Subject: 15 mm bellows suction cup for take-out grippers

Hello,

We are a rubber moulding firm. Several of our customers build robot grippers that take plastic parts out of injection moulding machines. They wear out suction cups by the handful, and they would like to buy a 15 mm bellows suction cup from us. We expect to make 100,000 a year.

One cup has to carry a 200 g part at 0.6 bar below atmosphere. With a margin of three for the arm's acceleration, that is a straight pull of 5.9 N. The parts are smooth and up to 120 °C hot. Some carry a trace of release agent, and none is painted later. Their faces lean by up to 10° in any direction, and some are thin, so sealing on a leaning face should take a push of no more than 1 N. As the vacuum takes hold, the cup should shorten by at least 4.5 mm, to draw the part off the ejector pins. It must spring back when vented.

It goes on a fitting that our customers already have. This has a stem 6 mm in diameter and 4 mm long, between a broad flat flange and a domed head 7.5 mm across and 3 mm high, with a 2.5 mm air passage through it. The cup should go on and come off by hand, stay on against a 15 N pull, and not choke the passage.

The cups sit close together, so each has a space 18 mm across, even when squashed. Unloaded, it may stand no more than 18 mm from the flange. Please keep it under 2 g, as a large gripper carries dozens.

Our presses are loaded by hand, a heat takes about six minutes, and we can spare 300 press hours a year for this cup. We have no line for bonding rubber to metal. General tolerances are ISO 3302-1, class M3.

Kind regards

## Design

**What the part asks of the cup**

The load comes first. A 200 g part weighs 2.0 N, and three times that is the 5.9 N in the brief. At 60 kPa this needs 5.9 / 0.06 = 98 mm² of sealed area, a circle 11.2 mm across. A 15 mm lip can give that, but only if it seals well out toward its rim and stays round while it is pulled. So I expect the rubber's shape under load to set the limit, more than the area.

The leaning face comes next. Over 15 mm, 10° is a height difference of 15 × tan 10° = 2.6 mm from one side of the lip to the other. The cup must take that up with under 1 N of push. It must also shorten by 4.5 mm under vacuum, and all this has to fit into 18 mm of height with the fitting's stem and head inside.

**How many folds fit in 18 mm**

The fitting takes its share first: 4 mm of stem and 3 mm of head, so the neck needs about 7 mm. The lip itself flattens by no more than the 2 mm that its sealing face rises, so it can supply neither the lean nor the stroke. The fold must do the rest.

I consider one full fold with the lip as a half fold, against two full folds and the lip. The fold I draw is 5.6 mm from waist to waist. With one, the cup stands 16 mm high. A second would make it 21.6 mm, well over the limit, and would add another soft ring that can buckle sideways. One and a half folds it is.

The stroke follows from how the rubber stacks. From the neck-side waist at 8.0 mm to the foot of the rim at 15.6 mm there are 7.6 mm of bellows. Shut, it holds two cone walls of 0.95 mm and a lip of about 0.5 mm, or 2.4 mm of rubber. I count on 2.5 mm, which leaves a stroke of 5.1 mm.

**A wall that folds easily but stays round**

The wall of the fold has two enemies. Too stiff, and the vacuum can't shut it. Too soft, and the fold buckles into lobes when the part pulls, so the lip leaks and lets go.

The pull available for shutting is the vacuum on the bellows' effective area. Midway through the wall, the crest is about 13.8 mm across and the lower and upper waists about 9 and 8 mm, so the mean is about 11.2 mm: 98 mm² × 0.06 = 5.9 N. The part takes 2.0 N of that and leaves 3.9 N. I estimate that a 0.9 mm wall needs about 2.8 N to bring the lip down onto the crest. Bending stiffness grows with the cube of the wall, so 1.2 mm would need 2.8 × (1.2 / 0.9)³ = 6.6 N, more than the vacuum has even without a part. At 0.9 mm I estimate that the stretched fold lets go at 6.3 N on a dry part and 6.1 N on a slippery one. That is just above the rating, so 0.9 mm is the thinnest wall I allow. A mould cut for 0.9 mm would make scrap of every cup that comes out thinner, so I draw the wall at 0.95 mm. It takes 2.8 × (0.95 / 0.9)³ = 3.3 N to shut, within the 3.9 N, but a wall of 1.0 mm comes so close to it that shutting isn't shown yet.

The lower cone stands at 45° and the upper one at 35°. They meet in a crest 14.9 mm across, just inside the lip's outline. All three bending rings are rounded so that no notch starts a tear: outside, 0.7 mm at the lower waist, 1 mm at the crest and 0.5 mm at the upper waist. For a single pull, strength is no worry. If the upper cone, at its thinnest, carries the whole pull beside its waist, the direct stress is 5.9 / (2π × 4.76 × 0.9 × sin 35°) = 0.38 MPa. Bending adds to that, and I estimate about 1 MPa in all, an eighth of the rubber's strength.

**The lip and the throat**

The sealing face rises at 30° and the back of the lip at 32°, so the lip thins outward, from about 0.57 mm at its root to 0.48 mm near the rim. That lets the edge follow the part first. Round the throat, the root is a flat ring 1.2 mm thick, which keeps the throat open. The throat is 6.3 mm wide when free and, by my estimate, still over 5 mm when shut, so it has four times the area of the 2.5 mm passage. The ring's underside is at 12.8 mm. Even if it sank by the whole 5.1 mm, it would stop 0.7 mm above the fitting's head, which ends at 7 mm.

**Holding on to the fitting**

A plain sleeve would be the simplest neck, but it would have to sit stretched over the 7.5 mm head for life. From a 5 mm bore that is 50%. Instead I button the cup on. A 5 mm bore, 4 mm long, grips the stem, then opens in a step to a 7.5 mm pocket for the head. The bore is stretched by 6 / 5, or 20%. If it comes out 0.2 mm large or small, that is 15 or 25%, which I expect to seal as well.

The head overlaps the stem by 0.75 mm all round, which gives π/4 × (7.5² − 6²) = 15.9 mm² to bear on the step. At 15 N that is 0.94 MPa. The neck is 13.8 mm across, so 4.4 mm of rubber surrounds the bore and resists opening. I estimate that it holds over 20 N. A 0.4 mm chamfer widens the mouth to 5.8 mm and leads the dome in.

The mass limit allows this solid neck. Its cylinder, less bore and pocket, is about 815 mm³, or 0.94 g at 1.15 g/cm³. Fold and lip bring the cup to under 1.5 g, so I don't need to core the neck out.

**Rubber and mould**

Nitrile would grip and wear well, but parts at 120 °C would harden it over time. Silicone stands about 200 °C, and since nothing is painted later, any trace it leaves does no harm. I choose an unpigmented high-tear grade of 55 Shore A.

The tear strength is needed in the mould. The core that forms the inside of the fold is 12.5 mm across and has to leave through the 6.3 mm throat, which stretches to twice its size each time.

The whole cup is one compression moulding, with no metal in it to bond. At ten heats an hour, 300 hours give 3,000 heats, so each must yield at least 34 cups. I lay out 45 cavities in hardened steel, in 5 rows of 9: 100,000 / 45 = 2,223 heats, or 222 hours.

The undercuts decide where the tool opens. A neck plate forms the neck, rails for each row form the shoulder and the lower cone, a waist plate forms the part above the crest, and a lip plate carries the cores. The tool parts at the shoulder, the crest and the rim. The crest's line shows as a ridge 0.2 mm wide and 0.05 mm proud. No parting line crosses the sealing face. The shoulder slopes at 25°.

**Fitting and changing it**

Nothing is bought in, as the customer already has the fitting. The hose, valve and filter lie behind it, and the cup carries no line of its own. Wet the stem with water or alcohol, never oil, hold the cup by its neck, and push until the head snaps in behind the step and the back face meets the flange. Then try it on a smooth plate. A worn cup pulls off by hand and the fitting stays.

**Check against the brief**

- Space: the height is met, at 16 mm free, or 17 mm with the taller fold asked for below. Across, the cup is 15 mm free and by estimate 16 mm when squashed straight, which fits. On a face leaning by 10°, the bellows bends about one side of its waist and carries the rim to 8.7 mm from the centre line, or 8.9 mm with the taller fold, of the 9 mm allowed. Class M3 lets the lip come out 0.4 mm wider, which takes the taller cup to 9.1 mm, a miss. The lip must be drawn smaller and its pull worked out anew, and squashing it there is to be tested.
- Mass under 2 g: met, under 1.5 g.
- Pull of 5.9 N, and so 200 g with a margin of three: to be tested. The estimates of 6.3 and 6.1 N, for a 0.9 mm wall, leave little in hand. A batch as soft as 50 Shore A might let go at 5.8 N, so hardness must be checked on every batch. Such a batch would miss the rating, so it must be refused, or the taller fold shaped to hold more.
- Lean of 10° with 1 N: to be tested. I estimate 12° with 0.6 N for a 0.9 mm wall, and at most 0.6 × (1.0 / 0.9)³ = 0.8 N for one of 1.0 mm.
- Shortening by 4.5 mm as the vacuum takes hold: missed if the robot first presses the lip on by 1.5 mm. The stack of walls allows 5.1 mm from the free height, so the vacuum then has only 3.6 mm left. On a level face, pressing on by no more than 0.6 mm would leave 4.5 mm, to be tested with the full 200 g hanging on the cup. The fold must stand 1 mm taller, which even with walls of 1.0 mm leaves 8.6 − 2.6 − 1.5 = 4.5 mm after pressing on by 1.5 mm, and its force to shut, pull, sideways hold and squashed width must be worked out anew. That 4.5 mm has nothing to spare, so it is to be tested with walls of 1.0 mm and 200 g on the cup. On a 10° face one side has already closed by 2.6 mm, so even then only 6.0 − 2.6 = 3.4 mm is left there: do such parts need the full 4.5 mm? If so, 1.1 mm more fold would make the cup 18.1 mm tall, so the fold must stack flatter or the buyer allow more height.
- Spring-back, and 120 °C in long use: to be tested, also for cracks at the folds.
- Release agent: open. Silicone oil swells this rubber, so which agent do the customers use?
- Fitting: the seat suits it. The 15 N hold, and fitting and removal by hand, are to be tested.
- Air passage: met when free, with a 6.3 mm throat. Shut, I estimate over 5 mm, to be tested.
- Press time: met, 222 hours at six minutes a heat, if no more than a quarter of the cups are scrap, as 300 hours give 3,000 × 45 = 135,000. The trial cavity must show the scrap rate.
- Class M3: to be measured on the first shots. Two sizes need limits of their own: ±0.2 mm on the bore, and 0.9 to 1.0 mm on the fold's wall, with the mould cut for 0.95 mm. That is tighter than even class M1, so the trial cavity must show that the presses can hold it. At 1.0 mm the wall already takes 2.8 × (1.0 / 0.9)³ = 3.8 N to shut, of the 3.9 N that a 200 g part leaves. A harder batch could take more, so hardness needs an upper limit too, and the taller fold must shut with force in hand. At 0.8 mm the cup would let go below 5.9 N, at 6.1 × 0.8 / 0.9 = 5.4 N even if its hold fell only in step with the wall, so cups under 0.9 mm are scrap and the pull is to be tested at that limit.

Two habits of the cup should go in the data sheet. Near its limit the fold stretches to about 2 mm past its free height, so a heavily loaded part hangs lower. Sideways I estimate a hold of only 3.2 N, which limits how hard the arm may swing a 200 g part. With the usual margin of two that is 1.6 N, less than the part's own 2.0 N, so one cup can't be relied on for a 200 g part held by an upright face. Do the robots hold parts that way? If so, the fold must be made stiffer sideways, or the buyer agree to a second cup.

The model that follows still shows the 16 mm cup, with its wall of 0.95 mm. Please order no production mould until the taller fold, its wall and the smaller lip have been drawn and have passed in a trial cavity.

design.py (build123d, millimetres) builds the pieces and their assembly, and ends with product, the parts list, where each made piece names the folder of its shop programs. Its other words: bodies: what moves as one, the first standing still; springs: their two ends; order: each copy with the way it comes from, and how far; show: about six seconds of the product at work; part_of: the larger machine; limbs: a latch, tab or flap that bends as part of its piece; yearly: how many are made in a year; spec: the ratings, loads, sizes and flows of such a product; tools: tool points with their payload.

FILE: design.py
"""Bellows vacuum suction cup, 15 mm, 1.5 folds: one moulding of translucent silicone, 55 Shore A.

It stands on its neck, lip upward. Points of the half section are (radius, height).
"""

from math import cos, radians, sin, tan

from build123d import *


# Lip: a cone that thins toward its rim, with a flat ring round the throat at its root
LIP_D = 15
HEIGHT = 16
RIM_H = 0.4
RIM_LAND = 0.25
RIM_R = 0.2
SEAL_ANGLE = 30
LIP_BACK_ANGLE = 32
FLOOR_Z = 14
FLOOR_T = 1.2
FLOOR_R = 0.5
THROAT_D = 6.3
THROAT_R = 0.4

# Fold: two cones between the waists, joined by a round crest
CREST_D = 14.9
CREST_Z = 11
CREST_R = 1
CREST_INSIDE_R = 0.5
UPPER_ANGLE = 35
LOWER_ANGLE = 45
UPPER_WAIST_R = 0.5
LOWER_WAIST_R = 0.7
WALL = 0.95  # 0.9 to 1.0 as moulded: stiff enough to stay round at the rated pull, soft enough to shut
SEAM_D = 15  # the mould's parting line, a fine ridge round the crest
SEAM_W = 0.2

# Neck
NECK_D = 13.8
SHOULDER_Z = 6.8
SHOULDER_ANGLE = 25
SHOULDER_R = 0.5
FOOT_R = 0.5

# Seat for a headed vacuum fitting, which is sold apart: stem 6 x 4, domed head 7.5, passage 2.5. The collar seals by a
# stretch of 20% (15 to 25% within moulding tolerance), and its step holds the head with over 20 N.
BORE_D = 5
COLLAR_H = 4
POCKET_D = 7.5
POCKET_R = 0.5
POCKET_BLEND = 1.5
LEAD_IN = 0.4
FITTING_PASSAGE_D = 2.5

# Duty. Vacuum is the only drive, and the fold is its own return spring. About 3.3 N presses the lip down onto the crest;
# vacuum then stacks the fold, and the throat stays over 5 mm wide. Under load the fold opens again and stretches 2 mm
# past its free height before it buckles and the lip lets go, at 6.3 N on a smooth, dry part (6.1 N if slippery) with
# the wall at its thinnest.
# The load runs from the lip through the fold and the neck to the collar's step under the fitting's head.
DENSITY = 1.15e-3  # g/mm3
VACUUM_BAR = 0.6
RATED_PULL_N = 5.9
PAYLOAD_KG = 0.2  # a third of the rated pull
STROKE = 5.1  # along the centre line, until the fold is stacked and the lip lies flat on it
PRESS_ON = 1.5  # the part of the stroke by which the robot seats the lip
TILT = 12  # to any side, on a slanted part; a push of 0.6 to 0.8 N seals the lip there


def at_radius(line, r):
    """The point at a radius on a line, which is (point, angle to the back face)."""
    (r0, z0), angle = line
    return r, z0 + (r - r0) * tan(radians(angle))


def at_height(line, z):
    """The point at a height on a line."""
    (r0, z0), angle = line
    return r0 + (z - z0) / tan(radians(angle)), z


def crossing(a, b):
    """Where two lines meet."""
    gap = at_radius(b, 0)[1] - at_radius(a, 0)[1]
    return at_radius(a, gap / (tan(radians(a[1])) - tan(radians(b[1]))))


def fold_cones(depth):
    """The fold's lower and upper cone at a depth under the skin, both tangent to the crest."""
    centre, r = CREST_D / 2 - CREST_R, CREST_R - depth
    lower, upper = radians(LOWER_ANGLE), radians(UPPER_ANGLE)
    return (
        ((centre + r * sin(lower), CREST_Z - r * cos(lower)), LOWER_ANGLE),
        ((centre + r * sin(upper), CREST_Z + r * cos(upper)), -UPPER_ANGLE),
    )


SHOULDER_EDGE = (NECK_D / 2, SHOULDER_Z)
RIM_FOOT = (LIP_D / 2, HEIGHT - RIM_H)
SEAL_EDGE = (LIP_D / 2 - RIM_LAND, HEIGHT)
LOWER_SKIN, UPPER_SKIN = fold_cones(0)
LOWER_INSIDE, UPPER_INSIDE = fold_cones(WALL)
LOWER_WAIST = crossing((SHOULDER_EDGE, -SHOULDER_ANGLE), LOWER_SKIN)
UPPER_WAIST = crossing((RIM_FOOT, LIP_BACK_ANGLE), UPPER_SKIN)

# The bellows, which is the fold and the lip's cone, lies between the root of the lower waist and the rim.
WAIST_HALF_ANGLE = radians(LOWER_ANGLE + SHOULDER_ANGLE) / 2
WAIST_LEAN = radians(LOWER_ANGLE - SHOULDER_ANGLE) / 2
WAIST_R = round(LOWER_WAIST[0] + LOWER_WAIST_R * (cos(WAIST_LEAN) / sin(WAIST_HALF_ANGLE) - 1), 1)
WAIST_Z = round(LOWER_WAIST[1] + LOWER_WAIST_R * sin(WAIST_LEAN) / sin(WAIST_HALF_ANGLE), 1)
RIM_Z = RIM_FOOT[1]
# The straight stroke is stated as a flat arc: the rim stays centred within 0.02 mm and level within 1 degree
SHUT = 1  # degrees of that arc for the whole stroke
STROKE_ARC_R = round(STROKE / sin(radians(SHUT)))

# Corners of the outside and of the air passage, from the back face to the rim, each with its radius
SKIN = [
    ((NECK_D / 2, 0), FOOT_R),
    (SHOULDER_EDGE, SHOULDER_R),
    (LOWER_WAIST, LOWER_WAIST_R),
    (crossing(LOWER_SKIN, UPPER_SKIN), CREST_R),
    (UPPER_WAIST, UPPER_WAIST_R),
    (RIM_FOOT, RIM_R),
    ((LIP_D / 2, HEIGHT), 0),
]
PASSAGE = [
    ((BORE_D / 2 + LEAD_IN, 0), 0),
    ((BORE_D / 2, LEAD_IN), 0),
    ((BORE_D / 2, COLLAR_H), 0),
    ((POCKET_D / 2, COLLAR_H), POCKET_R),
    (at_radius(LOWER_INSIDE, POCKET_D / 2), POCKET_BLEND),
    (crossing(LOWER_INSIDE, UPPER_INSIDE), CREST_INSIDE_R),
    (at_height(UPPER_INSIDE, FLOOR_Z - FLOOR_T), FLOOR_R),
    ((THROAT_D / 2, FLOOR_Z - FLOOR_T), THROAT_R),
    ((THROAT_D / 2, FLOOR_Z), THROAT_R),
    (at_height((SEAL_EDGE, SEAL_ANGLE), FLOOR_Z), FLOOR_R),
    (SEAL_EDGE, 0),
]


def half_section(corners):
    """The face between the centre line and a run of rounded corners."""
    with BuildSketch(Plane.XZ) as section:
        Polygon((0, 0), *(point for point, _ in corners), (0, HEIGHT), align=None)
        for point, radius in corners:
            if radius:
                fillet(section.vertices().sort_by_distance(point)[0], radius)
    return section.sketch


def make_cup():
    with BuildPart() as cup:
        # Neck, fold and lip
        revolve(half_section(SKIN), Axis.Z)
        # Parting line
        with Locations((0, 0, CREST_Z)):
            Cylinder(SEAM_D / 2, SEAM_W)
        # Collar, head pocket, fold chamber, throat and sealing face
        revolve(half_section(PASSAGE), Axis.Z, mode=Mode.SUBTRACT)
    return cup.part


if __name__ == "__main__":
    cup = make_cup()
    assembly = Compound(children=[
        Location((0, 0, 0)) * cup,  # Cup-1
    ])

product = {
    "name": "Bellows vacuum suction cup, 15 mm, 1.5 folds",
    "yearly": 100000,
    "part_of": "robot vacuum gripper",
    # The grade is an unpigmented, milky high-tear silicone of 55 Shore A
    "pieces": {"Cup": {"folder": "cup", "material": "silicone", "finish": "clear white silicone"}},
    # One moulding in three zones: rim and neck keep their shape, and the bellows between them folds.
    "bodies": {"bellows": ["Cup-1"]},
    "limbs": [
        # Stroke: the rim sinks 5.1 mm straight toward the neck.
        {
            "name": "rim stroke",
            "of": "Cup-1",
            "box": [[-LIP_D, -LIP_D, RIM_Z], [LIP_D, LIP_D, HEIGHT + 1]],
            "at": [-STROKE_ARC_R, 0, HEIGHT - STROKE / 2],
            "axis": [0, 1, 0],
            "range": [0, SHUT],
        },
        # Tilt: the rim lies on a slanted part and the neck leans against it. One side of the bellows closes, and the
        # other keeps its free length. The cup is round and does so to any side; one side stands for all
        {
            "name": "neck tilt",
            "of": "Cup-1",
            "box": [[-LIP_D, -LIP_D, -1], [LIP_D, LIP_D, WAIST_Z]],
            "at": [-WAIST_R, 0, WAIST_Z],
            "axis": [0, -1, 0],
            "range": [0, TILT],
        },
    ],
    # The bellows is the return spring, and each of its ends goes with the zone that it grows from. In the stroke it
    # shortens from 7.6 to 2.5 mm, as fold and lip flatten; in the tilt it bends.
    "springs": [{"copy": "Cup-1", "from": ["neck tilt", [0, 0, WAIST_Z]], "to": ["rim stroke", [0, 0, RIM_Z]]}],
    "tools": [{"on": "Cup-1", "at": [0, 0, HEIGHT], "payload_kg": PAYLOAD_KG}],
    "order": [{"put": ["Cup-1"]}],
    "show": [
        {"move": {"rim stroke": SHUT * PRESS_ON / STROKE}, "seconds": 1},  # the lip is pressed on the part
        {"move": {"rim stroke": SHUT}, "seconds": 0.7},  # vacuum draws the bellows shut
        {"move": {"rim stroke": SHUT}, "seconds": 1.3},  # the part is carried
        {"move": {"rim stroke": 0}, "seconds": 1},  # vented, the bellows springs back
        {"move": {"neck tilt": TILT}, "seconds": 1},  # the cup suits itself to a slanted part
        {"move": {"neck tilt": 0}, "seconds": 1},
    ],
    "spec": {
        "size": [LIP_D, LIP_D, HEIGHT],
        "grams": 1.45,
        "flows": [{"of": "air", "bar": -VACUUM_BAR, "in": [0, 0, HEIGHT - RIM_H], "out": [0, 0, LEAD_IN], "bore": FITTING_PASSAGE_D}],
        "loads": [{"on": "Cup-1", "newtons": RATED_PULL_N, "way": [0, 0, 1], "at": [0, 0, HEIGHT]}],
    },
}
